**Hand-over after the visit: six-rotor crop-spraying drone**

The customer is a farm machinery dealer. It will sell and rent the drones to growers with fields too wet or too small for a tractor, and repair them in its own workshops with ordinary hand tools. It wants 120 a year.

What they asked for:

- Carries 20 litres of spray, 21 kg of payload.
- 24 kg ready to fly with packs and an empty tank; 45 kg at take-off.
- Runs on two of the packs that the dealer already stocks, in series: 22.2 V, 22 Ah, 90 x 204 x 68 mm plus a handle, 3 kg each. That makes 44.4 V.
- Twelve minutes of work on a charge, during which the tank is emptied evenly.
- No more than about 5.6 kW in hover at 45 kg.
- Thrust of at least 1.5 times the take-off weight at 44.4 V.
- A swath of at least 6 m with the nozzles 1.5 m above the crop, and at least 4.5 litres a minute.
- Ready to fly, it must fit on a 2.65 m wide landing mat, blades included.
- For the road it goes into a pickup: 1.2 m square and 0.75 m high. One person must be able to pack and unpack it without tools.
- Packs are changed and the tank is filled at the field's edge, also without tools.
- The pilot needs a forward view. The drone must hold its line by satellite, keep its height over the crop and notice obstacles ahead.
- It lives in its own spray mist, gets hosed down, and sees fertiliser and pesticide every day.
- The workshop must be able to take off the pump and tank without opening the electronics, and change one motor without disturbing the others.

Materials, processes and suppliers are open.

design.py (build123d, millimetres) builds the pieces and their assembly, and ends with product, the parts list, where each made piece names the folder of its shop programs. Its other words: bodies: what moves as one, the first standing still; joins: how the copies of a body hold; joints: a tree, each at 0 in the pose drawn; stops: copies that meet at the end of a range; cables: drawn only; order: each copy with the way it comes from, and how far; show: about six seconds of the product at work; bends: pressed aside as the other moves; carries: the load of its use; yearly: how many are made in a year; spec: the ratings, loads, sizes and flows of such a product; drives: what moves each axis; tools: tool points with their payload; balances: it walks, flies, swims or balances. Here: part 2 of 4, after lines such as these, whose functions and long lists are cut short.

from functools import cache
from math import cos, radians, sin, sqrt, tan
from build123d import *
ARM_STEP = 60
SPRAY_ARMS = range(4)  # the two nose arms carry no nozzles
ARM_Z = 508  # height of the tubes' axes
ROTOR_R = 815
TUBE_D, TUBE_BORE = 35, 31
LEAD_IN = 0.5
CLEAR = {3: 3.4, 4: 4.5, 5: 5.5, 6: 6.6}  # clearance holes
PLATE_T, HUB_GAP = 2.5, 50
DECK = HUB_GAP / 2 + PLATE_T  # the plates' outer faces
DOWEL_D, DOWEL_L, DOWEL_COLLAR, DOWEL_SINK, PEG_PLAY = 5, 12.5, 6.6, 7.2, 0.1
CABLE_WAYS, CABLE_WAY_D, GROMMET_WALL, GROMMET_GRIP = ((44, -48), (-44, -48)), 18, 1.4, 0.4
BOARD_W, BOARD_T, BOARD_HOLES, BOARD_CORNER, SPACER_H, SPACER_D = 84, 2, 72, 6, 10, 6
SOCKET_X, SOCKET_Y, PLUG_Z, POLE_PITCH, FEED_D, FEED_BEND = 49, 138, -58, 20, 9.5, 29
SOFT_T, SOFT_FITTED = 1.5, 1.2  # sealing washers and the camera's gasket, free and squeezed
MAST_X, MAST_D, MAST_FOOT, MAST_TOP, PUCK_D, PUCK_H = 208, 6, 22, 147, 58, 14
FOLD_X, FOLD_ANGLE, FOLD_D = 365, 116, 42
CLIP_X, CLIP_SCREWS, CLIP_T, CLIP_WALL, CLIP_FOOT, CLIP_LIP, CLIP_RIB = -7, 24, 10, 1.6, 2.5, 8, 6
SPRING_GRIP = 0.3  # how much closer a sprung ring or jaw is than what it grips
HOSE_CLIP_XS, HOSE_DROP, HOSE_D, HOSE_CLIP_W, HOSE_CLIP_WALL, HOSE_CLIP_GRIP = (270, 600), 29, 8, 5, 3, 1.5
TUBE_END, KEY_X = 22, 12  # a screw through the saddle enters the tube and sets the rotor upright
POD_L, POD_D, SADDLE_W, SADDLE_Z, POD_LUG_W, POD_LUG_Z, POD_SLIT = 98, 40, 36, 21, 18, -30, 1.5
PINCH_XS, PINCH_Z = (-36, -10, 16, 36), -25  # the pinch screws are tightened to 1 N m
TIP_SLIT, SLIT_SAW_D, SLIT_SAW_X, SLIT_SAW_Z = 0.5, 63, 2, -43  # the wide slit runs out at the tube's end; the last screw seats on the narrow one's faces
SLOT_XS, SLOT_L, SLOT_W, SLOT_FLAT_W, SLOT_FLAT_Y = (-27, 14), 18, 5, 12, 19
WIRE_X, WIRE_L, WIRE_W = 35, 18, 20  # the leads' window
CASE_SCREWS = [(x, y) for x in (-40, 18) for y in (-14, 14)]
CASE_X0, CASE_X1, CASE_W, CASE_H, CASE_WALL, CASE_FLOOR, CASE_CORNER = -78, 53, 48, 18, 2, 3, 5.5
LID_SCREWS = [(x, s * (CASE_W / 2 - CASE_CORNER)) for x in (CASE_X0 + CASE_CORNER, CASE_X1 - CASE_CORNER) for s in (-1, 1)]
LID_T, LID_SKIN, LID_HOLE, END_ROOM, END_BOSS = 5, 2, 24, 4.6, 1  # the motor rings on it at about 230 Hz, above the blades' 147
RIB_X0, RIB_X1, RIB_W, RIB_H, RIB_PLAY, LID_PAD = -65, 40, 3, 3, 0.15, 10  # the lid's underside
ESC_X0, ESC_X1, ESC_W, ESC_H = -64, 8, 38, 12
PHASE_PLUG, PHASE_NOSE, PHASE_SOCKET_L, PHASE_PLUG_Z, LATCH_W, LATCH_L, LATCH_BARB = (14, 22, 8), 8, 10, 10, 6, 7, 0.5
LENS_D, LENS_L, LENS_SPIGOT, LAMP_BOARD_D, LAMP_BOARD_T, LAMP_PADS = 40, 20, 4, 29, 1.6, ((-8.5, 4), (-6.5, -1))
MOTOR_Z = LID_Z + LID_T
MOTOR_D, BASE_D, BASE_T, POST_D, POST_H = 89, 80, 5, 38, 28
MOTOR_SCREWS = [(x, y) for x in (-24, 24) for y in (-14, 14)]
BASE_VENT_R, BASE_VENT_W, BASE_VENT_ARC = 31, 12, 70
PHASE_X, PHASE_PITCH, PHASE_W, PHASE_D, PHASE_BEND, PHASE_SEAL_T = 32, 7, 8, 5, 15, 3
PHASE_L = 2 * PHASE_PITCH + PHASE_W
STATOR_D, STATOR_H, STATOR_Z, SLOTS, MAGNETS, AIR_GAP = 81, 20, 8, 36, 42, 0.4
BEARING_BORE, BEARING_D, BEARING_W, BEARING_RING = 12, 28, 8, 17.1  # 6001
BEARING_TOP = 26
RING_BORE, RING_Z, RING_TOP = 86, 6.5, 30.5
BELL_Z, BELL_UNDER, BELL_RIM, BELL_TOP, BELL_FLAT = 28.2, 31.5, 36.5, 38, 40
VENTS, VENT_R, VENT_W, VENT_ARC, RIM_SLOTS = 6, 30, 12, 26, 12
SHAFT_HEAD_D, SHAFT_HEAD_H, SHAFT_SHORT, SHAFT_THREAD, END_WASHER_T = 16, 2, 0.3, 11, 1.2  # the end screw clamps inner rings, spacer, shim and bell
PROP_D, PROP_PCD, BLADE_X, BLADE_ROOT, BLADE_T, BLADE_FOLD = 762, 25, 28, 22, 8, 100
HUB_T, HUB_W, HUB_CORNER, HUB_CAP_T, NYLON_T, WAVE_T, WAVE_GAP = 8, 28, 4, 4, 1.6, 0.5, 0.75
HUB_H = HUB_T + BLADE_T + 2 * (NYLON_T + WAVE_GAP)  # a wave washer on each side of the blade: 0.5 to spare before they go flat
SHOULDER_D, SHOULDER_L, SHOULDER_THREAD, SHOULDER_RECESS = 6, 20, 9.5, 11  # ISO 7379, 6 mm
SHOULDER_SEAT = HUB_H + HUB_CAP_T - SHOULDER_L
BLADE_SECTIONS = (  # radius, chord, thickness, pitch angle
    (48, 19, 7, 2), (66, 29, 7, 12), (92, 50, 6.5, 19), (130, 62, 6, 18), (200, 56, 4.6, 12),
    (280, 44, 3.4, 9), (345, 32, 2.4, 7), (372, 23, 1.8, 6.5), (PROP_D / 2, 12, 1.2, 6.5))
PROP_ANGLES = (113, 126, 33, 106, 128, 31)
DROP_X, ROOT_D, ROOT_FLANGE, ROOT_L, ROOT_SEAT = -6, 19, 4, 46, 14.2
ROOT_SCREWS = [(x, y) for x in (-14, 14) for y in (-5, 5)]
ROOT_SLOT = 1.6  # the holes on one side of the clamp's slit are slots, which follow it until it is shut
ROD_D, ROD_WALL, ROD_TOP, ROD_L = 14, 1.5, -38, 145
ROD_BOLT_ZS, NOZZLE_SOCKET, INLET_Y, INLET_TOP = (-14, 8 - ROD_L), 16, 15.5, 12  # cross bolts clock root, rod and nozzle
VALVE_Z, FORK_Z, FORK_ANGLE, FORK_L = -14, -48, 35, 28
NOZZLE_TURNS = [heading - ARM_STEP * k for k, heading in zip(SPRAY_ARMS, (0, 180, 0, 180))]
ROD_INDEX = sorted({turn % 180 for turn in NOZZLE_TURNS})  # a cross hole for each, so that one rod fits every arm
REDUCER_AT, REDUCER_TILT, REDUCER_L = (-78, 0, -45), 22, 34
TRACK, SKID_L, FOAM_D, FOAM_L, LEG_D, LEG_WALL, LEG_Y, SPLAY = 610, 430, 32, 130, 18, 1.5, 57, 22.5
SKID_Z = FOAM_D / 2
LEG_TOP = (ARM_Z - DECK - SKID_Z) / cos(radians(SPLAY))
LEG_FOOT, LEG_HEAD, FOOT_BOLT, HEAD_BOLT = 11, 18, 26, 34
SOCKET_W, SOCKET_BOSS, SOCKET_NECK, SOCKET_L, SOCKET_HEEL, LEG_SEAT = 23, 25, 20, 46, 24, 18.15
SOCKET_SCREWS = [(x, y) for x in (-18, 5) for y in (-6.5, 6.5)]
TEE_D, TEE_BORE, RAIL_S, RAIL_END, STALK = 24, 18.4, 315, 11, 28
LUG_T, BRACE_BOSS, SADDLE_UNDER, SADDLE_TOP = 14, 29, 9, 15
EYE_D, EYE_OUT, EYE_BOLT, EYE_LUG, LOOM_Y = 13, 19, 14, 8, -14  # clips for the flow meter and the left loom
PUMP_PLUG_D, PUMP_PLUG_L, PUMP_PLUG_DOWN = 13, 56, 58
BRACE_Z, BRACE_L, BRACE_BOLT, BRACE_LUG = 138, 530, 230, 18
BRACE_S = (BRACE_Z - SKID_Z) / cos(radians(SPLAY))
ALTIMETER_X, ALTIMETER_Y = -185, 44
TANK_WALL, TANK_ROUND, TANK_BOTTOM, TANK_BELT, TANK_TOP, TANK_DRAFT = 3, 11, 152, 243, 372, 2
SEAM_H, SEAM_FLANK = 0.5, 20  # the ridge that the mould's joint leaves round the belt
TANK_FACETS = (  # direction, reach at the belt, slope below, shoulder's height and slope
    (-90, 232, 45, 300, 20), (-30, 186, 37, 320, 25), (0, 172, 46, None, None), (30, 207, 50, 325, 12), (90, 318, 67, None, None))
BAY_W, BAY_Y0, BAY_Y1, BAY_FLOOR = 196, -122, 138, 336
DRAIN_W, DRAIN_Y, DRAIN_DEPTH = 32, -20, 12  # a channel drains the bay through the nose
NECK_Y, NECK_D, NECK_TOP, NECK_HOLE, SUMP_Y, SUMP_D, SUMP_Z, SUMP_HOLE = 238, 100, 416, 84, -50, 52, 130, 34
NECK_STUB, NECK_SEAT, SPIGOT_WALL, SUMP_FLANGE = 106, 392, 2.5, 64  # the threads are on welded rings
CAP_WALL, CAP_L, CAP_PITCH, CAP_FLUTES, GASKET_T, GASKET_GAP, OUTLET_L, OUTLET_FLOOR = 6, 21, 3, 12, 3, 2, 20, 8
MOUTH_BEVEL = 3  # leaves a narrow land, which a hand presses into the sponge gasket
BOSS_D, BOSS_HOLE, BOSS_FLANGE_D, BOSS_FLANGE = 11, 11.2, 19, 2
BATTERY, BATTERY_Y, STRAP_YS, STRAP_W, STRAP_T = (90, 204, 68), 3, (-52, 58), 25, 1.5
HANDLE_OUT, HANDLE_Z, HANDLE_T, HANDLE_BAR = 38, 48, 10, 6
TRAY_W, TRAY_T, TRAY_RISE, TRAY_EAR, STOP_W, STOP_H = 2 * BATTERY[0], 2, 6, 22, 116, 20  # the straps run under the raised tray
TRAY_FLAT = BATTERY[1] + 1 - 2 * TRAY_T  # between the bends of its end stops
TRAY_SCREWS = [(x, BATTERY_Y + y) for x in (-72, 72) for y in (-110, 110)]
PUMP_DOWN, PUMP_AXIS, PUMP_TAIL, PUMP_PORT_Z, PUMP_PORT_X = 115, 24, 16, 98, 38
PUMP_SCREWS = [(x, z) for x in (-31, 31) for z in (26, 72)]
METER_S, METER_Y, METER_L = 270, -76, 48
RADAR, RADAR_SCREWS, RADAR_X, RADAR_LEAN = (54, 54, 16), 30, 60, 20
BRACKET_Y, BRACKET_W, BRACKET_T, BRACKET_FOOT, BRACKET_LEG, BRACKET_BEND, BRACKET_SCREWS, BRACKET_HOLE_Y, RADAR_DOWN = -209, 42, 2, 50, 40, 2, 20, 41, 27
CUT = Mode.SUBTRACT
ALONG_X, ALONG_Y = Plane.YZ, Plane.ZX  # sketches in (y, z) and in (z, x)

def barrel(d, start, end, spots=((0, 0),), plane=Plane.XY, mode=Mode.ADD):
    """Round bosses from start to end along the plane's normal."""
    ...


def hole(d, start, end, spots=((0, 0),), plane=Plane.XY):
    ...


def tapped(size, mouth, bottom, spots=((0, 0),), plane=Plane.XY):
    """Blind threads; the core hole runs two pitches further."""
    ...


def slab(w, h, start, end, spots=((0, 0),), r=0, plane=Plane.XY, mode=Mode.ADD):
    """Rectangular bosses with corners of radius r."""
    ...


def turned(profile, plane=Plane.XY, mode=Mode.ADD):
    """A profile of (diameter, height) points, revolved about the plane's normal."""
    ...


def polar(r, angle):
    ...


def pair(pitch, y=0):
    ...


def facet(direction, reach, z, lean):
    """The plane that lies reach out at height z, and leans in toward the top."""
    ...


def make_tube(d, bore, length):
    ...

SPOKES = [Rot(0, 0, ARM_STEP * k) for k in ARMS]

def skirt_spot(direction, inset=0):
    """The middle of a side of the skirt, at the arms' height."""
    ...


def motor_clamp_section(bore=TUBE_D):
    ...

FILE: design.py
def make_motor_clamp():
    """Bored to the tube's size before it is slit. The slit stays open along the tube and shuts at the tip, so the lens keeps its seat."""
    with BuildPart() as clamp:
        extrude(motor_clamp_section(), amount=POD_L / 2, both=True)
        slab(POD_L, TIP_SLIT, POD_LUG_Z, 0, mode=CUT)
        slab(SLIT_SAW_D, POD_L + SLIT_SAW_D, -POD_SLIT / 2, POD_SLIT / 2, [(SLIT_SAW_Z, SLIT_SAW_X - POD_L / 2)], SLIT_SAW_D / 2, ALONG_Y, CUT)
        pinch = [(PINCH_Z, x) for x in PINCH_XS]
        hole(CLEAR[4], 0, POD_LUG_W / 2, pinch, ALONG_Y)
        hole(4, 0, -POD_LUG_W / 2, pinch, ALONG_Y)
        slab(SLOT_L, SLOT_W, -POD_D, POD_D, [(0, x) for x in SLOT_XS], SLOT_W / 2, ALONG_Y, CUT)
        slab(SLOT_FLAT_W, POD_D, -SADDLE_Z, SADDLE_Z, [(x, s * (SLOT_FLAT_Y + POD_D / 2)) for x in SLOT_XS for s in (-1, 1)], mode=CUT)
        slab(WIRE_L, WIRE_W, 0, SADDLE_Z, [(WIRE_X, 0)], 4, mode=CUT)
        tapped(4, SADDLE_Z, SADDLE_Z - 6, CASE_SCREWS)
        hole(4, 0, SADDLE_Z, [(KEY_X, 0)])
        tapped(3, POD_LUG_Z, POD_LUG_Z + 7, [(DROP_X + x, y) for x, y in ROOT_SCREWS])
    return clamp.part


def case_outline(start, end):
    slab(CASE_X1 - CASE_X0, CASE_W, start, end, [((CASE_X0 + CASE_X1) / 2, 0)], CASE_CORNER)


def make_controller_case():
    with BuildPart() as case:
        case_outline(0, CASE_H)
        with BuildSketch(Plane.XY.offset(CASE_FLOOR)) as room:
            with Locations(((CASE_X0 + CASE_X1) / 2, 0)):
                Rectangle(CASE_X1 - CASE_X0 - 2 * CASE_WALL, CASE_W - 2 * CASE_WALL)
            with Locations(*[(x + (3 if x > 0 else -3), y + (3 if y > 0 else -3)) for x, y in LID_SCREWS]):
                RectangleRounded(14, 14, 3, mode=CUT)
            fillet([v for v in room.vertices() if any(abs(v.X - x) < 5 and abs(v.Y - y) < 5 and max(abs(v.X - x), abs(v.Y - y)) > 3.5 and min(abs(v.X - x), abs(v.Y - y)) > 2 for x, y in LID_SCREWS)], 3.5)
        extrude(amount=CASE_H, mode=CUT)
        slab(WIRE_L, WIRE_W, 0, CASE_FLOOR, [(WIRE_X, 0)], 4, mode=CUT)
        with Locations(*[(x, y, CASE_FLOOR) for x, y in (*CASE_SCREWS, (KEY_X, 0))]):
            CounterSinkHole(CLEAR[4] / 2, 4.5, CASE_FLOOR, 90)
        tapped(3, CASE_H, CASE_H - 7, LID_SCREWS)
    return case.part


RIB_Y = CASE_W / 2 - CASE_WALL - RIB_PLAY - RIB_W  # the ribs' inner faces
LID_SLOT_X, LID_SLOT_W = PHASE_X - 1.5, PHASE_W + 3  # the phase leads bend through it


def lid_pocket():
    """Between the ribs, less a pad for each motor screw."""
    with BuildSketch(mode=Mode.PRIVATE) as pocket:
        with Locations(((RIB_X0 + RIB_X1) / 2, 0)):
            Rectangle(RIB_X1 - RIB_X0, 2 * RIB_Y)
        with Locations(*[(x, y + (LID_PAD if y > 0 else -LID_PAD) / 2) for x, y in MOTOR_SCREWS]):
            SlotCenterToCenter(LID_PAD, LID_PAD, rotation=90, mode=CUT)
        fillet([v for v in pocket.vertices() if abs(abs(v.Y) - RIB_Y) < 0.01], 3)
    return pocket.sketch


def make_case_lid():
    """Two ribs locate it in the case and stiffen it; the motor's end screw turns in a blind pocket, away from the leads."""
    with BuildPart() as lid:
        case_outline(0, LID_T)
        slab(RIB_X1 - RIB_X0, RIB_W, -RIB_H, 0, [((RIB_X0 + RIB_X1) / 2, y) for y, _ in pair(2 * RIB_Y + RIB_W)], RIB_W / 2)
        extrude(lid_pocket(), amount=LID_T - LID_SKIN, dir=(0, 0, 1), mode=CUT)
        barrel(LID_HOLE + 3, -END_BOSS, LID_T)
        hole(LID_HOLE, LID_T - END_ROOM, LID_T)
        hole(CLEAR[4], 0, LID_T, MOTOR_SCREWS)
        hole(CLEAR[3], 0, LID_T, LID_SCREWS)
        slab(LID_SLOT_W, PHASE_L, 0, LID_T, [(LID_SLOT_X, 0)], PHASE_W / 2, mode=CUT)
    return lid.part


PHASE_MOUTH = ESC_X0 + PHASE_SOCKET_L


def phase_key(plane, mode):
    """The phase plug's nose, bevelled along its lower edges so that it goes in one way only."""
    w, h = PHASE_PLUG[1] / 2 - 1, PHASE_PLUG[2] / 2 - 1
    with BuildSketch(plane) as key:
        Polygon((-w, h), (-w, 2 - h), (2 - w, -h), (w - 2, -h), (w, 2 - h), (w, h), align=None)
    extrude(key.sketch, amount=PHASE_NOSE, dir=(-1, 0, 0), mode=mode)


def make_speed_controller():
    """Potted board with its transistors, capacitors and a sealed phase socket at its inner end."""
    lanes, top = (-14.5, 14.5), PHASE_PLUG_Z + PHASE_PLUG[2] / 2 + LATCH_BARB
    with BuildPart() as unit:
        slab(ESC_X1 - ESC_X0, ESC_W, 0, 5, [((ESC_X0 + ESC_X1) / 2, 0)], 3)
        slab(6, 5, 5, 6.5, [(x, y) for x in (-44, -9, -2) for y in lanes])
        barrel(8, -36, -14, [(y, ESC_H - 4) for y in lanes], ALONG_X)
        slab(6, 22, 5, 7, [(ESC_X1 - 3, 0)])
        slab(PHASE_SOCKET_L, PHASE_PLUG[1] + 2, 5, top, [(PHASE_MOUTH - PHASE_SOCKET_L / 2, 0)])
        phase_key(Plane(Pos(PHASE_MOUTH, 0, PHASE_PLUG_Z) * ALONG_X.location), CUT)
        slab(2.2, LATCH_W + 0.4, top - LATCH_BARB - 0.1, top, [(PHASE_MOUTH - LATCH_L + 1, 0)], mode=CUT)  # the latch drops in here
    return unit.part


def make_phase_plug():
    """On the stator's leads; a latch on its back hooks into the controller's socket. The origin is the root of its nose."""
    l, w, h = PHASE_PLUG
    under, over = h / 2 + LATCH_BARB, h / 2 + LATCH_BARB + 1
    with BuildPart() as plug:
        slab(w, h, 0, l, r=1, plane=ALONG_X)
        phase_key(ALONG_X, Mode.ADD)
        with BuildSketch(Plane.XZ):
            Polygon((l, h / 2), (l, over), (-LATCH_L, over), (-LATCH_L, under + 0.2), (1.4 - LATCH_L, h / 2), (2 - LATCH_L, h / 2), (2 - LATCH_L, under), (l - 4, under), (l - 4, h / 2), align=None)
        extrude(amount=LATCH_W / 2, both=True)
    return plug.part


LENS_OUTSIDE = [(TUBE_D - 1.3, -LENS_SPIGOT), (TUBE_D - 0.3, LEAD_IN - LENS_SPIGOT), (TUBE_D - 0.3, 0), (LENS_D, 0), (LENS_D, 7), (LENS_D - 5, 8), (LENS_D - 6, 15), (LENS_D - 16, LENS_L)]
LENS_INSIDE = [(LAMP_BOARD_D + 0.4, -LENS_SPIGOT), (LAMP_BOARD_D + 0.4, 4), (LAMP_BOARD_D - 3, 4), (LAMP_BOARD_D - 3, 13)]


def make_lamp_lens():
    with BuildPart() as lens:
        turned([*LENS_OUTSIDE, (0, LENS_L), (0, LENS_INSIDE[-1][1]), *LENS_INSIDE[::-1]])
    return lens.part


def make_lamp_board():
    with BuildPart() as board:
        barrel(LAMP_BOARD_D, 0, LAMP_BOARD_T)
    return board.part


# ---------------------------------------------------------------- motor and propeller
BASE_OUTSIDE = [(BASE_D - 1, 0), (BASE_D, 0.5), (BASE_D, BASE_T - 1), (BASE_D - 2, BASE_T), (POST_D + 4, BASE_T), (POST_D + 4, STATOR_Z), (POST_D - 0.04, STATOR_Z),
                (POST_D - 0.04, POST_H - LEAD_IN), (POST_D - 1, POST_H)]
BASE_INSIDE = [(BEARING_D + 2 * LEAD_IN, 0), (BEARING_D, LEAD_IN), (BEARING_D, BEARING_TOP), (LID_HOLE + 1, BEARING_TOP), (LID_HOLE + 1, POST_H)]


def make_motor_base():
    with BuildPart() as base:
        turned(BASE_OUTSIDE + BASE_INSIDE[::-1])
        hole(4, 0, BASE_T, MOTOR_SCREWS)
        slab(PHASE_W, PHASE_L, 0, BASE_T, [(PHASE_X, 0)], PHASE_W / 2, mode=CUT)
        with BuildSketch():  # vents, which open beside the case
            for middle in (90, 270):
                SlotArc(Edge.make_circle(BASE_VENT_R, start_angle=middle - BASE_VENT_ARC / 2, end_angle=middle + BASE_VENT_ARC / 2), BASE_VENT_W)
        extrude(amount=BASE_T, mode=CUT)
    return base.part


PHASE_YS = (-PHASE_PITCH, 0, PHASE_PITCH)


def make_lead_grommet():
    """Fills the base's slot and grips each phase lead all round, so that what falls through the bell stays out of the case."""
    with BuildPart() as seal:
        slab(PHASE_W + GROMMET_GRIP, PHASE_L + GROMMET_GRIP, 0, PHASE_SEAL_T, r=(PHASE_W + GROMMET_GRIP) / 2)
        hole(PHASE_D - GROMMET_GRIP, 0, PHASE_SEAL_T, [(0, y) for y in PHASE_YS])
    return seal.part


def make_stator():
    with BuildPart() as stator:
        with BuildSketch():
            Circle(STATOR_D / 2)
            Circle(STATOR_D / 2 - 1.2, mode=CUT)
            with PolarLocations(STATOR_D / 2, SLOTS, 180 / SLOTS):
                Rectangle(5, 1.6, mode=CUT)
            Circle(28)
            with PolarLocations(33.5, SLOTS):
                Rectangle(12.5, 2.4)
            Circle(POST_D / 2, mode=CUT)
        extrude(amount=STATOR_H)
        with BuildSketch(Plane.XY.offset(-2)):  # the coils
            with PolarLocations(33.5, SLOTS):
                Rectangle(9, 4.6)
        extrude(amount=STATOR_H + 4)
    return stator.part


def make_magnet_ring():
    with BuildPart() as ring:
        barrel(MOTOR_D, RING_Z, RING_TOP)
        hole(RING_BORE, RING_Z, RING_TOP)
        with BuildSketch(Plane.XY.offset(STATOR_Z)):
            with PolarLocations(STATOR_D / 2 + AIR_GAP + 1.25, MAGNETS):
                Rectangle(2.5, 5)
        extrude(amount=STATOR_H)
    return ring.part


BELL_OUTSIDE = [(RING_BORE - 1, BELL_Z), (RING_BORE - 0.04, BELL_Z + LEAD_IN), (RING_BORE - 0.04, RING_TOP), (MOTOR_D, RING_TOP), (MOTOR_D, BELL_RIM - 1), (MOTOR_D - 2, BELL_RIM), (BELL_FLAT, BELL_TOP)]
BELL_INSIDE = [(RING_BORE - 4, BELL_Z), (RING_BORE - 4, BELL_UNDER), (BEARING_BORE - 0.03, BELL_UNDER), (BEARING_BORE - 0.03, BELL_TOP)]
PROP_SPOTS = [polar(PROP_PCD / 2, 45 + 90 * k) for k in range(4)]
RIM_SLOT_W, RIM_SLOT_R, RIM_SLOT_Z = 8, 43, 34.5


def make_bell():
    with BuildPart() as bell:
        turned(BELL_OUTSIDE + BELL_INSIDE[::-1])
        with BuildSketch(Plane.XY.offset(BELL_UNDER)):
            for k in range(VENTS):
                SlotArc(Edge.make_circle(VENT_R, start_angle=360 * k / VENTS - VENT_ARC / 2, end_angle=360 * k / VENTS + VENT_ARC / 2), VENT_W)
        extrude(amount=BELL_TOP, mode=CUT)
        with BuildSketch(Plane.XY.offset(RIM_SLOT_Z)):
            with PolarLocations(RIM_SLOT_R + 5, RIM_SLOTS):
                SlotCenterToCenter(10, RIM_SLOT_W)
        extrude(amount=BELL_TOP, mode=CUT)
        hole(4, BELL_UNDER, BELL_TOP, PROP_SPOTS)
    return bell.part


SHAFT_PROFILE = [(BEARING_BORE - 1, SHAFT_SHORT), (BEARING_BORE, SHAFT_SHORT + LEAD_IN), (BEARING_BORE, BELL_TOP), (SHAFT_HEAD_D, BELL_TOP), (SHAFT_HEAD_D, BELL_TOP + SHAFT_HEAD_H - LEAD_IN),
                 (SHAFT_HEAD_D - 1, BELL_TOP + SHAFT_HEAD_H)]


def make_motor_shaft():
    with BuildPart() as shaft:
        turned([(0, SHAFT_SHORT), *SHAFT_PROFILE, (0, BELL_TOP + SHAFT_HEAD_H)])
        tapped(5, SHAFT_SHORT, SHAFT_THREAD)
    return shaft.part


SPACER = (BEARING_D - 0.1, LID_HOLE + 1, BEARING_TOP - 2 * BEARING_W)  # outside, bore, length
SHIM = (16, BEARING_BORE + 0.1, BELL_UNDER - BEARING_TOP)
INNER_SPACER = (*SHIM[:2], SPACER[2])


def make_bearing_spacer():
    return make_tube(*SPACER)


def make_inner_spacer():
    return make_tube(*INNER_SPACER)


def make_bell_shim():
    return make_tube(*SHIM)


def yoke(thickness):
    slab(2 * BLADE_X + HUB_W - 4, HUB_W, 0, thickness, r=HUB_W / 2 - 2)


def make_prop_hub():
    with BuildPart() as hub:
        yoke(HUB_T)
        slab(HUB_W, HUB_W, HUB_T, HUB_H, r=HUB_CORNER)
        hole(SHAFT_HEAD_D + 0.05, 0, HUB_H)
        hole(CLEAR[4], 0, HUB_H, PROP_SPOTS)
        hole(SHOULDER_D, 0, HUB_T, pair(2 * BLADE_X))
        hole(SHOULDER_RECESS, 0, SHOULDER_SEAT, pair(2 * BLADE_X))
    return hub.part


def make_prop_cap():
    with BuildPart() as cap:
        yoke(HUB_CAP_T)
        hole(CLEAR[4], 0, HUB_CAP_T, PROP_SPOTS)
        hole(SHOULDER_D, 0, HUB_CAP_T, pair(2 * BLADE_X))
        hole(12, 0, HUB_CAP_T)
    return cap.part


def make_blade(hand):
    """hand 1 lifts when it turns against the clock. The origin is the middle of the root's eye."""
    with BuildPart() as blade:
        for r, chord, thick, angle in BLADE_SECTIONS:
            ahead, camber = min(chord / 2, 0.2 * chord + 6), min(0.035 * chord, (BLADE_T - thick) / 2 + 0.4)
            back, nose = ahead - chord, ahead - 0.3 * chord
            foil = [(back, 0.3), (back + 0.35 * chord, 0.8 * camber + 0.36 * thick), (nose, camber + thick / 2), (ahead - 0.06 * chord, 0.4 * camber + 0.3 * thick), (ahead, 0),
                    (ahead - 0.06 * chord, 0.4 * camber - 0.3 * thick), (nose, camber - thick / 2), (back + 0.35 * chord, 0.8 * camber - 0.36 * thick), (back, -0.3)]
            with BuildSketch(Plane(origin=(r - BLADE_X, 0, 0), x_dir=(0, *polar(1, angle)), z_dir=(1, 0, 0))):
                with BuildLine():
                    Spline(*foil)
                    Line(foil[-1], foil[0])
                make_face()
        loft()
        slab(BLADE_ROOT + 24, BLADE_ROOT, -BLADE_T / 2, BLADE_T / 2, [(12, 0)], BLADE_ROOT / 2)
        hole(SHOULDER_D + 0.1, -BLADE_T, BLADE_T)
        if hand < 0:
            mirror(about=Plane.XZ, mode=Mode.REPLACE)
    return blade.part


def make_blade_bolt():
    """Its head is sunk in the hub's underside; the lock nut draws down on the end of its shoulder."""
    with BuildPart() as bolt:
        shank, tip = SHOULDER_D - 0.02, -SHOULDER_L - SHOULDER_THREAD
        turned([(0, 4.5), (9, 4.5), (10, 4), (10, 0), (shank, 0), (shank, -SHOULDER_L), (5, -SHOULDER_L), (5, tip), (0, tip)])
        hex_socket(3, 4.5, 2.5)
    return bolt.part


# ---------------------------------------------------------------- drop nozzles
def make_rod_root():
    """Its screws are tightened after the motor clamp's, whose slit they straddle."""
    with BuildPart() as root:
        slab(37, 20, -ROOT_FLANGE, 0, r=4)
        barrel(ROOT_D, -ROOT_FLANGE, -ROOT_L)
        turned([(0, ROD_TOP - POD_LUG_Z), (ROOT_SEAT, ROD_TOP - POD_LUG_Z), (ROOT_SEAT, LEAD_IN - ROOT_L), (ROOT_SEAT + 2 * LEAD_IN, -ROOT_L), (0, -ROOT_L)], mode=CUT)
        hole(CLEAR[3], -ROOT_FLANGE, 0, ROOT_SCREWS[::2])
        slab(CLEAR[3], CLEAR[3] + ROOT_SLOT, -ROOT_FLANGE, 0, [(x, y - ROOT_SLOT / 2) for x, y in ROOT_SCREWS[1::2]], CLEAR[3] / 2, mode=CUT)
        hole(3 + PEG_PLAY, -ROOT_D, ROOT_D, [(ROD_TOP - POD_LUG_Z + ROD_BOLT_ZS[0], 0)], ALONG_Y)
    return root.part


def make_drop_rod():
    with BuildPart() as rod:
        barrel(ROD_D, 0, -ROD_L)
        hole(ROD_D - 2 * ROD_WALL, 0, -ROD_L)
        hole(3 + PEG_PLAY, -ROD_D, ROD_D, [(ROD_BOLT_ZS[0], 0)], ALONG_Y)
        for turn in ROD_INDEX:
            hole(3 + PEG_PLAY, -ROD_D, ROD_D, [(0, ROD_BOLT_ZS[1])], Plane(Rot(0, 0, turn) * ALONG_X.location))
    return rod.part


VALVE = Plane((0, 0, VALVE_Z), (0, 1, 0), (-1, 0, 0))
FORKS = [Pos(0, 0, FORK_Z) * Rot(180 + s * FORK_ANGLE, 0, 0) for s in (-1, 1)]


def make_nozzle_body():
    """Twin nozzle holder with a push-fit inlet beside the rod; the liquid passes the anti-drip seat on its way down."""
    with BuildPart() as body:
        turned([(0, NOZZLE_SOCKET), (18, NOZZLE_SOCKET), (ROOT_D, NOZZLE_SOCKET - 1), (ROOT_D, -30), (22, -31), (22, -40), (18, -42), (18, FORK_Z - 4), (0, FORK_Z - 4)])
        barrel(22, 0, 22, plane=VALVE)
        for fork in FORKS:
            barrel(15, 0, FORK_L, plane=Plane(fork))
        barrel(8, 0, INLET_Y, [(-5, 0)], ALONG_Y)
        barrel(11, -10, INLET_TOP, [(0, INLET_Y)])
        hole(ROOT_SEAT, 0, NOZZLE_SOCKET)
        hole(3 + PEG_PLAY, -ROOT_D, ROOT_D, [(0, ROD_L + ROD_BOLT_ZS[1])], ALONG_X)
        hole(6, INLET_TOP, 0, [(0, INLET_Y)])  # push-fit socket for 6 mm hose
        hole(4, 0, -7, [(0, INLET_Y)])
        hole(3, 0, INLET_Y, [(-5, 0)], ALONG_Y)
        hole(4, -3, VALVE_Z + 5)
        hole(3, 0, 14, plane=Plane((0, 0, VALVE_Z + 6.5), (0, 1, 0), (-1, 0, 0)))
        turned([(8, 12), (17, 12), (17, 22), (8, 22)], VALVE, CUT)
        hole(4, 0, 22, plane=VALVE)
        hole(4, VALVE_Z + 2, FORK_Z - 1)
        for fork in FORKS:
            hole(4, 0, FORK_L, plane=Plane(fork))
            hole(10, 12, FORK_L, plane=Plane(fork))
    return body.part


def make_valve_cap():
    with BuildPart() as cap:
        turned([(22, 14), (26, 14), (26, 28), (23, 31), (13, 32), (12, 40), (0, 40), (0, 37), (9, 37), (9, 28), (17, 27), (17, 23), (22, 23)])
        hole(3, 14, 31, [polar(13.8, 45 * k) for k in range(8)])
    return cap.part


def make_drip_valve():
    """Diaphragm with its sprung plunger."""
    with BuildPart() as valve:
        turned([(0, 22), (22, 22), (22, 23), (10, 23), (10, 25), (7, 25), (7, 37), (5, 37), (5, 26), (0, 26)])
    return valve.part


def make_nozzle_strainer():
    with BuildPart() as strainer:
        turned([(0, -10), (8, -10), (8, -1), (10, -1), (10, 0), (7, 0), (7, -9.5), (0, -9.5)])
        slab(1, 10, -8, -2, mode=CUT)
    return strainer.part


def make_nozzle_cap():
    """Cap with a 110 degree flat-fan tip. Its slit lies across the fork: the two fans stay apart, and their edges fall at 28 degrees."""
    with BuildPart() as cap:
        turned([(15, -9), (22, -9), (23, -7), (23, 2), (16, 6), (14, 12), (9, 15), (1.2, 15), (1.2, 12), (5, 10), (5, 0), (15, 0)])
        slab(28, 3, -8, 3)
        hole(15, -9, 0)
        hole(5, 0, 4)
        slab(16, 1.2, 13, 15, mode=CUT)
    return cap.part


def make_reducer():
    with BuildPart() as fitting:
        h = REDUCER_L / 2
        turned([(8, -h), (13, -h), (13, -3), (10, -1), (10, 2), (11, 3), (11, h), (6, h), (6, 2), (4, 2), (4, -2), (8, -2)])
        for d, z in ((13, 2 - h), (11, h - 3.5)):  # the gap under each release collet
            turned([(d - 2.5, z), (d, z), (d, z + 1.5), (d - 2.5, z + 1.5)], mode=CUT)
    return fitting.part


# ---------------------------------------------------------------- landing gear
LEG_BORE = LEG_D - 2 * LEG_WALL
LEG_L = LEG_TOP - LEG_HEAD - LEG_FOOT
SKID_SLEEVE_BORE, SKID_SLEEVE_ROUND = LEG_D - 1, 5
RAIL_L = 2 * (LEG_Y - RAIL_END)
SOCKET_TOP = Plane(Rot(0, SPLAY, 0))
BRACE_AXIS = Plane(Rot(0, SPLAY + 90, 0))


def make_leg_socket():
    """Z runs up the leg; the slanted top lies under the lower plate."""
    with BuildPart() as socket:
        heel = SOCKET_TOP.x_dir * -SOCKET_HEEL
        side = SOCKET_BOSS / 2
        corners = [heel, heel - SOCKET_TOP.z_dir * 14, Vector(-side - 6, 0, -SOCKET_NECK), Vector(side, 0, -SOCKET_NECK), Vector(side, 0, -side * tan(radians(SPLAY)))]
        with BuildSketch(Plane.XZ):
            Polygon(*[(p.X, p.Z) for p in corners], align=None)
        extrude(amount=SOCKET_W / 2, both=True)
        with BuildSketch(Plane.XY.offset(-SOCKET_L)):
            Circle(side)
            Rectangle(SOCKET_BOSS, SOCKET_W, mode=Mode.INTERSECT)
        extrude(amount=SOCKET_L - SOCKET_NECK)
        turned([(0, -LEG_HEAD), (LEG_SEAT, -LEG_HEAD), (LEG_SEAT, LEAD_IN - SOCKET_L), (LEG_SEAT + 2 * LEAD_IN, -SOCKET_L), (0, -SOCKET_L)], mode=CUT)
        hole(CLEAR[4], -SOCKET_W, SOCKET_W, [(-HEAD_BOLT, 0)], ALONG_Y)
        tapped(4, 0, -8.5, SOCKET_SCREWS, SOCKET_TOP)
    return socket.part


def make_leg():
    with BuildPart() as leg:
        barrel(LEG_D, LEG_FOOT, LEG_FOOT + LEG_L)
        hole(LEG_BORE, 0, LEG_TOP)
        hole(CLEAR[3], -LEG_D, LEG_D, [(0, FOOT_BOLT)], ALONG_X)
        hole(CLEAR[5], -LEG_D, LEG_D, [(0, RAIL_S)], ALONG_X)
        hole(CLEAR[4], -LEG_D, LEG_D, [(LEG_TOP - HEAD_BOLT, 0)], ALONG_Y)
    return leg.part


def cross_tube(length, bolts):
    with BuildPart() as tube:
        barrel(LEG_D, -length / 2, length / 2)
        hole(LEG_BORE, -length / 2, length / 2)
        hole(CLEAR[3], -LEG_D, LEG_D, [(0, z) for z in bolts], ALONG_X)
    return tube.part


def make_skid():
    return cross_tube(SKID_L - 4, (-LEG_Y, LEG_Y))


def make_brace():
    return cross_tube(BRACE_L, (-BRACE_BOLT, ALTIMETER_X, BRACE_BOLT))


def make_rail():
    return make_tube(LEG_D, LEG_BORE, RAIL_L)


def make_skid_sleeve():
    with BuildPart() as sleeve:
        barrel(FOAM_D, 0, FOAM_L)
        fillet(sleeve.edges().filter_by(GeomType.CIRCLE), SKID_SLEEVE_ROUND)
        hole(SKID_SLEEVE_BORE, 0, FOAM_L)
    return sleeve.part


def make_end_plug():
    with BuildPart() as plug:
        turned([(0, 2), (LEG_D - 2, 2), (LEG_D - 0.5, 1), (LEG_D - 0.5, 0), (LEG_BORE + 0.7, 0), (LEG_BORE + 0.7, -8), (LEG_BORE - 1, -10), (LEG_BORE - 3, -10), (LEG_BORE - 3, 0), (0, 0)])
    return plug.part


def make_skid_tee():
    with BuildPart() as tee:
        barrel(TEE_D, -15, 15, plane=ALONG_Y)
        barrel(TEE_D - 1, 0, FOOT_BOLT + 10)
        bolts = [(0, 0), (0, FOOT_BOLT)]
        barrel(8, -TEE_D / 2 - 0.5, TEE_D / 2 + 0.5, bolts, ALONG_X)
        hole(TEE_BORE, -15, 15, plane=ALONG_Y)
        hole(TEE_BORE, LEG_FOOT, FOOT_BOLT + 10)
        hole(CLEAR[3], -TEE_D, TEE_D, bolts, ALONG_X)
    return tee.part


def make_rail_tee():
    """Joins leg and rail; one bolt passes through it and the leg into the tank."""
    with BuildPart() as tee:
        barrel(TEE_D, -18, 18)
        barrel(TEE_D - 1, 0, 30, plane=ALONG_Y)
        barrel(14, -STALK, TEE_D / 2 + 1, plane=ALONG_X)
        hole(TEE_BORE, -18, 18)
        hole(TEE_BORE, RAIL_END, 30, plane=ALONG_Y)
        hole(CLEAR[5], -STALK, TEE_D, plane=ALONG_X)
    return tee.part


BRACE_SEAT = TRACK / 2 - BRACE_S * sin(radians(SPLAY))


def make_brace_clamp():
    """Two slit collars for the legs, and between them the seat of the cross brace."""
    with BuildPart() as clamp:
        legs = [(0, -LEG_Y), (0, LEG_Y)]
        barrel(TEE_D + 1, -22, 22, legs)
        slab(8, 2 * LEG_Y, -19, 19)
        barrel(TEE_D + 2, -32, 12, plane=BRACE_AXIS)
        slab(LUG_T, 2 * (LEG_Y + BRACE_LUG + 5), -22, -6, r=2)
        hole(LEG_D, -22, 22, legs)
        slab(1.5, 30, -22, 22, [(0, s * (LEG_Y + 15)) for s in (-1, 1)], mode=CUT)
        hole(CLEAR[3], -8, 8, pair(2 * (LEG_Y + BRACE_LUG), -14), ALONG_X)
        hole(14, -8, 8, pair(58, 4), ALONG_X)
        bolt = Plane(Rot(0, SPLAY, 0) * Pos(BRACE_BOLT - BRACE_SEAT, 0, 0))
        barrel(9, -BRACE_BOSS / 2, BRACE_BOSS / 2, plane=bolt)
        hole(TEE_BORE, -40, 40, plane=BRACE_AXIS)
        hole(CLEAR[3], -BRACE_BOSS / 2, BRACE_BOSS / 2, plane=bolt)
    return clamp.part

def make_radar_saddle():
    """Carries the height radar behind the cross brace."""
    with BuildPart() as saddle:
        slab(44, ALTIMETER_Y + 22, SADDLE_UNDER, SADDLE_TOP, [(0, ALTIMETER_Y / 2 - 2)], 4)
        slab(30, 26, 2, SADDLE_TOP)
        hole(LEG_D, -22, 22, plane=ALONG_X)
        hole(CLEAR[3], 0, SADDLE_TOP, [(0, 0), *pair(RADAR_SCREWS, ALTIMETER_Y)])
    return saddle.part


def make_cross_clip():
    """A slit collar that a bolt draws tight on a leg or rail, with a sprung eye across it."""
    eye = [(0, -EYE_OUT)]
    with BuildPart() as clip:
        barrel(LEG_D + 2 * CLIP_WALL, -5, 5)
        barrel(EYE_D + 2.6, -4, 4, eye, ALONG_Y)
        slab(5, 6, -2.5, 2.5, [(-LEG_D / 2 - 2, 0)])
        slab(10, EYE_LUG, -5, 5, [(EYE_BOLT - 1, 0)])
        hole(LEG_D, -5, 5)
        hole(EYE_D - SPRING_GRIP, -4, 4, eye, ALONG_Y)
        hole(CLEAR[3], -EYE_LUG / 2, EYE_LUG / 2, [(0, EYE_BOLT)], ALONG_Y)
        slab(14, 1.5, -5, 5, [(EYE_BOLT - 1, 0)], mode=CUT)
        slab(6, 10, -1.5, 1.5, [(-EYE_OUT - EYE_D / 2, 0)], mode=CUT)
    return clip.part


def make_radar():
    w, h, depth = RADAR
    with BuildPart() as radar:
        slab(w, h, 0, depth, r=7)
        fillet(radar.edges().group_by(Axis.Z)[-1], 2.5)
        slab(w, h, depth - 4, depth - 3.4, r=7, mode=CUT)  # the seam of its radome
        slab(w - 1, h - 1, depth - 4, depth - 3.4, r=6.5)
        barrel(8, -h / 2, -h / 2 - 12, [(depth / 2, 0)], ALONG_Y)  # the sealed plug of its lead
        hole(3, 0, 7, pair(RADAR_SCREWS))
    return radar.part


def make_pump_plug():
    """A mated pair of keyed, sealed plugs in the pump's loom; it is parted to change the pump or to take the tank off."""
    d, end = PUMP_PLUG_D, PUMP_PLUG_L / 2
    with BuildPart() as plug:
        turned([(0, -end), (d - 3, -end), (d, 8 - end), (d, -7), (d + 3, -6), (d + 3, 6), (d, 7), (d, end - 8), (d - 3, end), (0, end)])
    return plug.part


# ---------------------------------------------------------------- tank
GEAR = [Rot(0, 0, turn) * Pos(TRACK / 2, 0, SKID_Z) * Rot(0, -SPLAY, 0) for turn in (0, 180)]
LEGS = [side * Pos(0, y, 0) for side in GEAR for y in (-LEG_Y, LEG_Y)]
TANK_BOLTS = [leg * Pos(-STALK - BOSS_FLANGE, 0, RAIL_S) * Rot(0, 90, 0) for leg in LEGS]
PUMP_SEAT = facet(-90, TANK_FACETS[0][1] - TANK_ROUND, TANK_BELT, -TANK_FACETS[0][2]).offset(TANK_ROUND).location * Pos(0, -PUMP_DOWN, 0)
BOSSES = [*TANK_BOLTS, *[PUMP_SEAT * Pos(x, z) for x, z in PUMP_SCREWS],
           *[Pos(RADAR_X + x, y, TANK_TOP) for x, y in pair(BRACKET_SCREWS, BRACKET_Y + BRACKET_HOLE_Y)]]
TRAY_BOSSES = [Pos(x, y, BAY_FLOOR) for x, y in TRAY_SCREWS]


def on_level(part, z):
    return [e for e in part.edges() if abs(e.bounding_box().min.Z - z) < 0.01 and abs(e.bounding_box().max.Z - z) < 0.01]


def creases(part):
    """The edges at which two faces meet at an angle."""
    normals = {}
    for face in part.faces():
        for edge in face.edges():
            normals.setdefault(edge, []).append(face.normal_at(edge @ 0.5))
    return [edge for edge, (first, *others) in normals.items() if others and first.get_angle(others[0]) > 10]


def drafted(w, l, r, y, start, end):
    """A rounded block that narrows from start to end."""
    lean = abs(end - start) * tan(radians(TANK_DRAFT))
    with BuildPart(mode=Mode.PRIVATE) as block:
        for z, less in ((start, 0), (end, lean)):
            with BuildSketch(Plane((0, y, z))):
                RectangleRounded(w - 2 * less, l - 2 * less, r - less)
        loft(ruled=True)
    return block.part


@cache
def tank_form(inset):
    """The tank as a solid, inset from its outer face."""
    with BuildPart() as form:
        slab(800, 800, TANK_BOTTOM + TANK_ROUND, TANK_TOP - TANK_ROUND)
        for direction, reach, under, shoulder, lean in TANK_FACETS:
            for way in {direction % 360, (180 - direction) % 360}:
                split(bisect_by=facet(way, reach - TANK_ROUND, TANK_BELT, TANK_DRAFT), keep=Keep.BOTTOM)
                split(bisect_by=facet(way, reach - TANK_ROUND, TANK_BELT, -under), keep=Keep.BOTTOM)
                if shoulder:
                    split(bisect_by=facet(way, reach - TANK_ROUND - 2, shoulder, lean), keep=Keep.BOTTOM)
        for bolt in TANK_BOLTS[::2]:  # the flanks lean with the legs
            split(bisect_by=Plane(bolt).offset(-TANK_ROUND), keep=Keep.BOTTOM)
        offset(amount=TANK_ROUND - inset)
        # Battery bay
        top, floor = TANK_TOP - inset, BAY_FLOOR - inset
        bay = drafted(BAY_W + 8 + 2 * inset, BAY_Y1 - BAY_Y0 + 8 + 2 * inset, 18 + inset, (BAY_Y0 + BAY_Y1) / 2, TANK_TOP + 10, floor)
        add(bay.fillet(6 + inset, on_level(bay, floor)), mode=CUT)
        rim = min(form.faces().filter_by(Plane.XY), key=lambda f: abs(f.center().Z - top)).inner_wires()[0].edges()
        fillet(rim, 6 - inset)
        # Drain channel
        bed = BAY_FLOOR - DRAIN_DEPTH - inset
        drain = drafted(DRAIN_W + 2 * inset, 400 + 2 * inset, 12 + inset, DRAIN_Y - 200, TANK_TOP + 10, bed)
        drain = drain.fillet(5 + inset, on_level(drain, bed))
        add(drain, mode=CUT)
        fillet(creases(form.part), 5 - inset)
        # Filler neck
        barrel(NECK_STUB - 2 * inset, top, NECK_SEAT - inset, [(0, NECK_Y)])
        ends = [[e for e in on_level(form.part, z) if e.geom_type == GeomType.CIRCLE and abs(e.radius - NECK_STUB / 2 + inset) < 0.01] for z in (top, NECK_SEAT - inset)]
        fillet(ends[0], 3 + inset)
        fillet(on_level(form.part, NECK_SEAT - inset), 4 - inset)
        if not inset:  # the mould's joint
            belt = section(section_by=Plane.XY.offset(TANK_BELT), mode=Mode.PRIVATE).face()
            extrude(Face(belt.outer_wire().offset_2d(SEAM_H)), amount=2 * SEAM_H / tan(radians(SEAM_FLANK)), both=True, taper=SEAM_FLANK)
    return form.part


def make_tank():
    with BuildPart() as tank:
        add(tank_form(0))
        add(tank_form(TANK_WALL), mode=CUT)
        hole(NECK_HOLE + 2 * SPIGOT_WALL + 0.4, NECK_SEAT, NECK_SEAT - 2 * TANK_WALL, [(0, NECK_Y)])
        hole(SUMP_HOLE + 2 * SPIGOT_WALL + 0.4, TANK_BOTTOM, TANK_BOTTOM + 2 * TANK_WALL, [(0, SUMP_Y)])
        for place in BOSSES + TRAY_BOSSES:
            hole(BOSS_HOLE, 1, -2 * TANK_WALL, plane=Plane(place))
    return tank.part


def ring_profile(d, bore, length, flange):
    """A threaded ring that is spin-welded into the tank: its mouth at z = 0, its spigot below."""
    spigot = bore + 2 * SPIGOT_WALL
    return [(d - 3, 0), (d, -1.5), (d, 3 - length), (flange, 3 - length), (flange, -length), (spigot, -length), (spigot, -length - TANK_WALL)]


def ring_mouth(bore):
    return [(bore + 2 * MOUTH_BEVEL, 0), (bore, -MOUTH_BEVEL)]


NECK_RING = ring_profile(NECK_D, NECK_HOLE, NECK_TOP - NECK_SEAT, NECK_STUB - 4)
SUMP_RING = ring_profile(SUMP_D, SUMP_HOLE, TANK_BOTTOM - SUMP_Z, SUMP_FLANGE)


def make_neck_ring():
    with BuildPart() as ring:
        turned([*ring_mouth(NECK_HOLE)[::-1], *NECK_RING, (NECK_HOLE, NECK_RING[-1][1])])
    return ring.part


def make_sump_ring():
    with BuildPart() as ring:
        turned([*ring_mouth(SUMP_HOLE)[::-1], *SUMP_RING, (SUMP_HOLE, SUMP_RING[-1][1])])
    return ring.part


def make_tank_boss(height=BOSS_FLANGE):
    """Spin-welded on by its flange and closed at its inner end, so that the tank stays tight."""
    with BuildPart() as boss:
        turned([(5, height), (BOSS_FLANGE_D, height), (BOSS_FLANGE_D, 0), (BOSS_D, 0), (BOSS_D, -11), (0, -11), (0, -8.5), (5, -8.5)])
    return boss.part


CAP_OUTSIDE = [(NECK_D + 2 * CAP_WALL - 2, GASKET_GAP + 4 - CAP_L), (NECK_D + 2 * CAP_WALL, GASKET_GAP + 5 - CAP_L), (NECK_D + 2 * CAP_WALL, GASKET_GAP + 1), (NECK_D + 2 * CAP_WALL - 6, GASKET_GAP + 4)]
CAP_VENT, CAP_FLUTE_D, CAP_FLUTE_DEPTH = 6, 20, 2.5


def make_filler_cap():
    with BuildPart() as cap:
        turned([*CAP_OUTSIDE, (CAP_VENT, GASKET_GAP + 4), (CAP_VENT, GASKET_GAP), (NECK_D, GASKET_GAP), (NECK_D, CAP_OUTSIDE[0][1])])
        hole(CAP_FLUTE_D, -CAP_L / 2, CAP_L, [polar(NECK_D / 2 + CAP_WALL + CAP_FLUTE_D / 2 - CAP_FLUTE_DEPTH, 360 * k / CAP_FLUTES) for k in range(CAP_FLUTES)])
    return cap.part


def make_breather():
    """Lets air in as the tank empties and out as it warms, and keeps the liquid in."""
    with BuildPart() as valve:
        turned([(3, 1.5), (8, 1.5), (11, 0), (CAP_VENT + 0.6, 0), (CAP_VENT + 0.6, -5), (2, -10), (1, -10), (3, -5)])
    return valve.part


def make_filler_gasket():
    return make_tube(NECK_D + 0.6, NECK_HOLE, GASKET_T)


OUTLET_D, OUTLET_FLUTES, OUTLET_FLUTE_D, OUTLET_FLUTE_DEPTH, OUTLET_FLUTE_L = 66, 8, 16, 4, 15
OUTLET_MOUTH, OUTLET_BOTTOM = OUTLET_L - GASKET_GAP - OUTLET_FLOOR, -GASKET_GAP - OUTLET_FLOOR
OUTLET_OUTSIDE = [(OUTLET_D - 1, OUTLET_MOUTH), (OUTLET_D, OUTLET_MOUTH - 0.5), (OUTLET_D, OUTLET_BOTTOM + 3), (OUTLET_D - 6, OUTLET_BOTTOM)]


def make_outlet_cap():
    with BuildPart() as cap:
        turned([*OUTLET_OUTSIDE, (12, OUTLET_BOTTOM), (12, -GASKET_GAP), (SUMP_D, -GASKET_GAP), (SUMP_D, OUTLET_MOUTH)])
        hole(OUTLET_FLUTE_D, OUTLET_BOTTOM, OUTLET_BOTTOM + OUTLET_FLUTE_L,
             [polar((OUTLET_D + OUTLET_FLUTE_D) / 2 - OUTLET_FLUTE_DEPTH, 360 * k / OUTLET_FLUTES) for k in range(OUTLET_FLUTES)])
    return cap.part


def make_outlet_gasket():
    return make_tube(SUMP_D + 0.6, SUMP_HOLE - 3.8, GASKET_T)


def make_tank_strainer():
    with BuildPart() as basket:
        turned([(SUMP_HOLE - 3, 0), (SUMP_HOLE - 3, 24), (0, 24), (0, 23), (SUMP_HOLE - 5, 23), (SUMP_HOLE - 5, 0)])
        with BuildSketch(Plane.XY.offset(6)):
            with PolarLocations(SUMP_HOLE / 2 - 2, 16):
                Rectangle(4, 2)
        extrude(amount=15, mode=CUT)
    return basket.part


def make_outlet_elbow():
    with BuildPart() as elbow:
        barrel(12, 0, OUTLET_FLOOR - 1)
        with BuildSketch():
            RegularPolygon(8.5, 6, major_radius=False)
        extrude(amount=-6)
        barrel(15, -6, -29)
        barrel(14, 0, 20, [(0, -21)], ALONG_X)
        hole(7, OUTLET_FLOOR, -24)
        hole(HOSE_D, 0, 20, [(0, -21)], ALONG_X)
    return elbow.part


def make_elbow_collet():
    return make_tube(15, HOSE_D, 4)


def tray_floor():
    """The flat part of the tray: an ear for each screw, and slots that lighten and drain it."""
    with BuildSketch(mode=Mode.PRIVATE) as floor:
        RectangleRounded(TRAY_W, TRAY_FLAT, 3)
        with Locations(*pair(2 * TRAY_SCREWS[-1][0])):
            RectangleRounded(TRAY_EAR, 2 * (TRAY_SCREWS[-1][1] - BATTERY_Y + 7), 6)
        with Locations(*[(x, y - BATTERY_Y) for x, y in TRAY_SCREWS]):
            Circle(CLEAR[5] / 2, mode=CUT)
        with GridLocations(BATTERY[0], 36, 2, 5):
            SlotOverall(60, 22, mode=CUT)
    return floor.sketch


def make_battery_tray():
    """A stop is bent up at each end of the packs."""
    with BuildPart() as tray:
        extrude(tray_floor(), amount=TRAY_T)
        for turn in (0, 180):
            end = Rot(0, 0, turn) * Pos(0, -TRAY_FLAT / 2)
            with BuildSketch(Plane(end * Plane.XZ.location)) as root:
                Rectangle(STOP_W, TRAY_T, align=(Align.CENTER, Align.MIN))
            revolve(root.sketch, Axis((0, 0, 2 * TRAY_T), (-1, 0, 0)).located(end), 90)
            slab(STOP_W, TRAY_T, 2 * TRAY_T, STOP_H, [(0, -1.5 * TRAY_T)], plane=Plane(end))
    return tray.part


def make_battery():
    """Its leads leave the rear end; the handle at its front end stands out over the bay's rim."""
    w, l, h = BATTERY
    bottom, top = HANDLE_Z - HANDLE_T / 2, HANDLE_Z + HANDLE_T / 2
    with BuildPart() as pack:
        slab(h, w, -l / 2, l / 2, [(h / 2, 0)], 4, ALONG_Y)
        chamfer(pack.edges().group_by(Axis.Y)[0] + pack.edges().group_by(Axis.Y)[-1], 2)
        slab(w - 4, 2 * HANDLE_OUT, bottom, top, [(0, -l / 2)], 10)
        slab(w - 4 - 2 * HANDLE_BAR, HANDLE_OUT - HANDLE_BAR, bottom, top, [(0, (HANDLE_BAR - HANDLE_OUT - l) / 2)], 4, mode=CUT)
    return pack.part


def make_battery_strap():
    height = TRAY_T + BATTERY[2]
    with BuildPart() as strap:
        slab(height + 2 * STRAP_T, TRAY_W + 2 * STRAP_T, -STRAP_W / 2, STRAP_W / 2, [(height / 2, 0)], STRAP_T, ALONG_Y)
        slab(height, TRAY_W, -STRAP_W / 2, STRAP_W / 2, [(height / 2, 0)], plane=ALONG_Y, mode=CUT)
    return strap.part


# The pump's axis is Z, from motor to head
def make_pump_motor():
    with BuildPart() as motor:
        barrel(38, PUMP_TAIL, 62)
        fillet(motor.edges().sort_by(Axis.Z)[0], 4)
        turned([(0, PUMP_TAIL + 3), (5.05, PUMP_TAIL + 3), (5.05, PUMP_TAIL + 8), (21, PUMP_TAIL + 8), (21, 52), (5.05, 52), (5.05, 62), (0, 62)], mode=CUT)
    return motor.part


def make_pump_head():
    with BuildPart() as head:
        slab(46, 42, 62, 112, r=9)
        slab(30, 30, 112, 146, r=4)
        slab(60, 74, -PUMP_AXIS, 4 - PUMP_AXIS, [(49, 0)], 6, ALONG_Y)
        barrel(10, -PUMP_PORT_X, PUMP_PORT_X, [(0, PUMP_PORT_Z)], ALONG_X)
        barrel(5, 112, 114, [(x, y) for x in (-19, 19) for y in (-12, 12)])
        hole(26, 62, 80)
        hole(30, 84, 101)
        hole(6, -PUMP_PORT_X, PUMP_PORT_X, [(0, PUMP_PORT_Z)], ALONG_X)
        hole(CLEAR[5], -PUMP_AXIS, 4 - PUMP_AXIS, [(z, x) for x, z in PUMP_SCREWS], ALONG_Y)
    return head.part


def make_pump_rotor():
    with BuildPart() as rotor:
        barrel(5, PUMP_TAIL + 3, 68)
        barrel(20, PUMP_TAIL + 8.1, 51.9)
        barrel(19, 68, 76, [(1.5, 0)])
    return rotor.part


def make_pump_driver():
    with BuildPart() as driver:
        slab(16, 14, 33, 61, [(-28, 11 - PUMP_AXIS)], 2)
    return driver.part


def make_flow_meter():
    with BuildPart() as meter:
        barrel(13, -METER_L / 2, METER_L / 2, plane=ALONG_Y)
        barrel(24, -8, 8, plane=ALONG_X)
        hole(6, -METER_L / 2, METER_L / 2, plane=ALONG_Y)
    return meter.part


BRACKET_LEG_AT = Pos(0, 0, -BRACKET_BEND) * Rot(90 - RADAR_LEAN, 0, 0) * Pos(0, 0, BRACKET_BEND)  # the leg's underside


def make_radar_bracket():
    """The foot lies on the tank from the bend toward +Y; the leg hangs over its nose."""
    with BuildPart() as bracket:
        slab(BRACKET_W, BRACKET_FOOT, 0, BRACKET_T, [(0, BRACKET_FOOT / 2)])
        with BuildSketch(Plane.XZ):
            Rectangle(BRACKET_W, BRACKET_T, align=(Align.CENTER, Align.MIN))
        revolve(axis=Axis((0, 0, -BRACKET_BEND), (1, 0, 0)), revolution_arc=90 - RADAR_LEAN)
        slab(BRACKET_W, BRACKET_LEG, 0, BRACKET_T, [(0, -BRACKET_LEG / 2)], plane=Plane(BRACKET_LEG_AT))
        hole(CLEAR[5], 0, BRACKET_T, pair(BRACKET_SCREWS, BRACKET_HOLE_Y))
        hole(CLEAR[3], 0, BRACKET_T, pair(RADAR_SCREWS, -RADAR_DOWN), Plane(BRACKET_LEG_AT))
    return bracket.part


# ---------------------------------------------------------------- standard parts
def hex_socket(flats, top, depth):
    with BuildSketch(Plane.XY.offset(top)) as key:
        RegularPolygon(flats / 2, 6, major_radius=False)
    extrude(key.sketch, amount=-depth, mode=CUT)


@cache
def make_standard(name):
    """A screw, nut, washer or insert by its standard's name, such as ISO4762 M4x20."""
    kind, size = name.split()
    d, length = (*map(float, size.lstrip("M").split("x")), 0)[:2]
    with BuildPart() as part:
        if kind == "ISO4762":
            head = {3: 5.5, 4: 7, 5: 8.5}[d]
            turned([(0, d), (0.9 * head, d), (head, 0.9 * d), (head, 0), (d, 0), (d, -length), (0, -length)])
            hex_socket({3: 2.5, 4: 3, 5: 4}[d], d, 0.55 * d)
        elif kind == "ISO7380":
            turned([(0, 0.55 * d), (d, 0.55 * d), (1.7 * d, 0.25 * d), (1.9 * d, 0.08 * d), (1.9 * d, 0), (d, 0), (d, -length), (0, -length)])
            hex_socket(0.6 * d, 0.55 * d, 0.35 * d)
        elif kind == "ISO10642":
            turned([(0, 0), (2.24 * d, 0), (d, -0.62 * d), (d, -length), (0, -length)])
            hex_socket(0.6 * d, 0, 0.45 * d)
        elif kind == "ISO10511":
            flats, hexagon, height = {3: (5.5, 2.4, 4), 4: (7, 3.2, 5), 5: (8, 4.7, 6.2), 6: (10, 5.2, 7)}[d]
            with BuildSketch():
                RegularPolygon(flats / 2, 6, major_radius=False)
            extrude(amount=hexagon)
            barrel(0.9 * flats, hexagon, height)
            hole(d, 0, height)
        elif kind == "INSERT":
            barrel(d + 1, 0, -length)
            hole(d, 0, -length)
        else:
            outside, bore, thickness = {"ISO7089 M6": (12, 6.4, 1.6), "DIN137 M6": (12, 6.4, WAVE_T),
                                        "NYLON M6": (12, 6.4, NYLON_T), "ISO7093 M5": (15, 5.3, END_WASHER_T)}[name]
            barrel(outside, 0, thickness)
            hole(bore, 0, thickness)
    return part.part


def make_bearing_inner():
    return make_tube(BEARING_RING, BEARING_BORE, BEARING_W)


def make_bearing_outer():
    return make_tube(BEARING_D, BEARING_RING + 0.1, BEARING_W)


# ---------------------------------------------------------------- places
HERE, DOWN = Location(), Rot(180, 0, 0)
TO_X, FROM_X, TO_Y, FROM_Y = ALONG_X.location, Rot(0, -90, 0), Rot(-90, 0, 0), Rot(90, 0, 0)  # a piece's Z along +X, -X, +Y, -Y
HUB = Pos(0, 0, ARM_Z)
BOOMS = [HUB * spoke for spoke in SPOKES]
FOLDS = [boom * Pos(FOLD_X, 0) for boom in BOOMS]
PODS = [boom * Pos(ROTOR_R, 0) for boom in BOOMS]
MOTORS = [pod * Pos(0, 0, MOTOR_Z) for pod in PODS]
ROTORS = [motor * Rot(0, 0, angle - ARM_STEP * k) for k, (motor, angle) in enumerate(zip(MOTORS, PROP_ANGLES))]
PIVOTS = pair(2 * BLADE_X)[::-1]
BLADE_EYES = [Rot(0, 0, turn) * Pos(BLADE_X, 0, BELL_TOP + (HUB_T + HUB_H) / 2) for turn in (0, 180)]
NOZZLES = [PODS[k] * Pos(DROP_X, 0, ROD_TOP - ROD_L) * Rot(0, 0, NOZZLE_TURNS[k]) for k in SPRAY_ARMS]
NOSE = HUB * skirt_spot(270)
HOLDER = Pos(0, SOCKET_Y, PLUG_Z)
MAST = BOOMS[3] * Pos(MAST_X, 0)
PUMP = PUMP_SEAT * Plane((0, 0, BOSS_FLANGE + PUMP_AXIS), (-1, 0, 0), (0, 1, 0)).location
BRACKET = Pos(RADAR_X, BRACKET_Y, TANK_TOP + BOSS_FLANGE)
RADAR_SEAT = BRACKET * BRACKET_LEG_AT * Pos(0, -RADAR_DOWN, BRACKET_T)
ALTIMETER = Pos(ALTIMETER_X, 0, BRACE_Z)
ELBOW = Pos(0, SUMP_Y, SUMP_Z - GASKET_GAP - OUTLET_FLOOR) * Rot(0, 0, -50)
REDUCER = Pos(REDUCER_AT) * Rot(0, 90 + REDUCER_TILT, 0)
BOARD_Z = SPACER_H - HUB_GAP / 2
METER = GEAR[0] * Pos(-EYE_OUT, METER_Y, METER_S)
METER_AT = tuple(METER.position)
LOOM = GEAR[1] * Pos(0, -LOOM_Y, RAIL_S)
PUMP_PLUG = LOOM * Pos(-EYE_OUT, 0, -PUMP_PLUG_DOWN)
CROSS_CLIPS = [LEGS[0] * Pos(0, 0, METER_S), LOOM * TO_Y]
DECK_TOP = DECK + PLATE_T
BEARING_ZS = (0, BEARING_TOP - BEARING_W)
SOFT_SUNK = (SOFT_T - SOFT_FITTED) / 2


def at(spots, z, turn=HERE):
    return [Pos(x, y, z) * turn for x, y in spots]
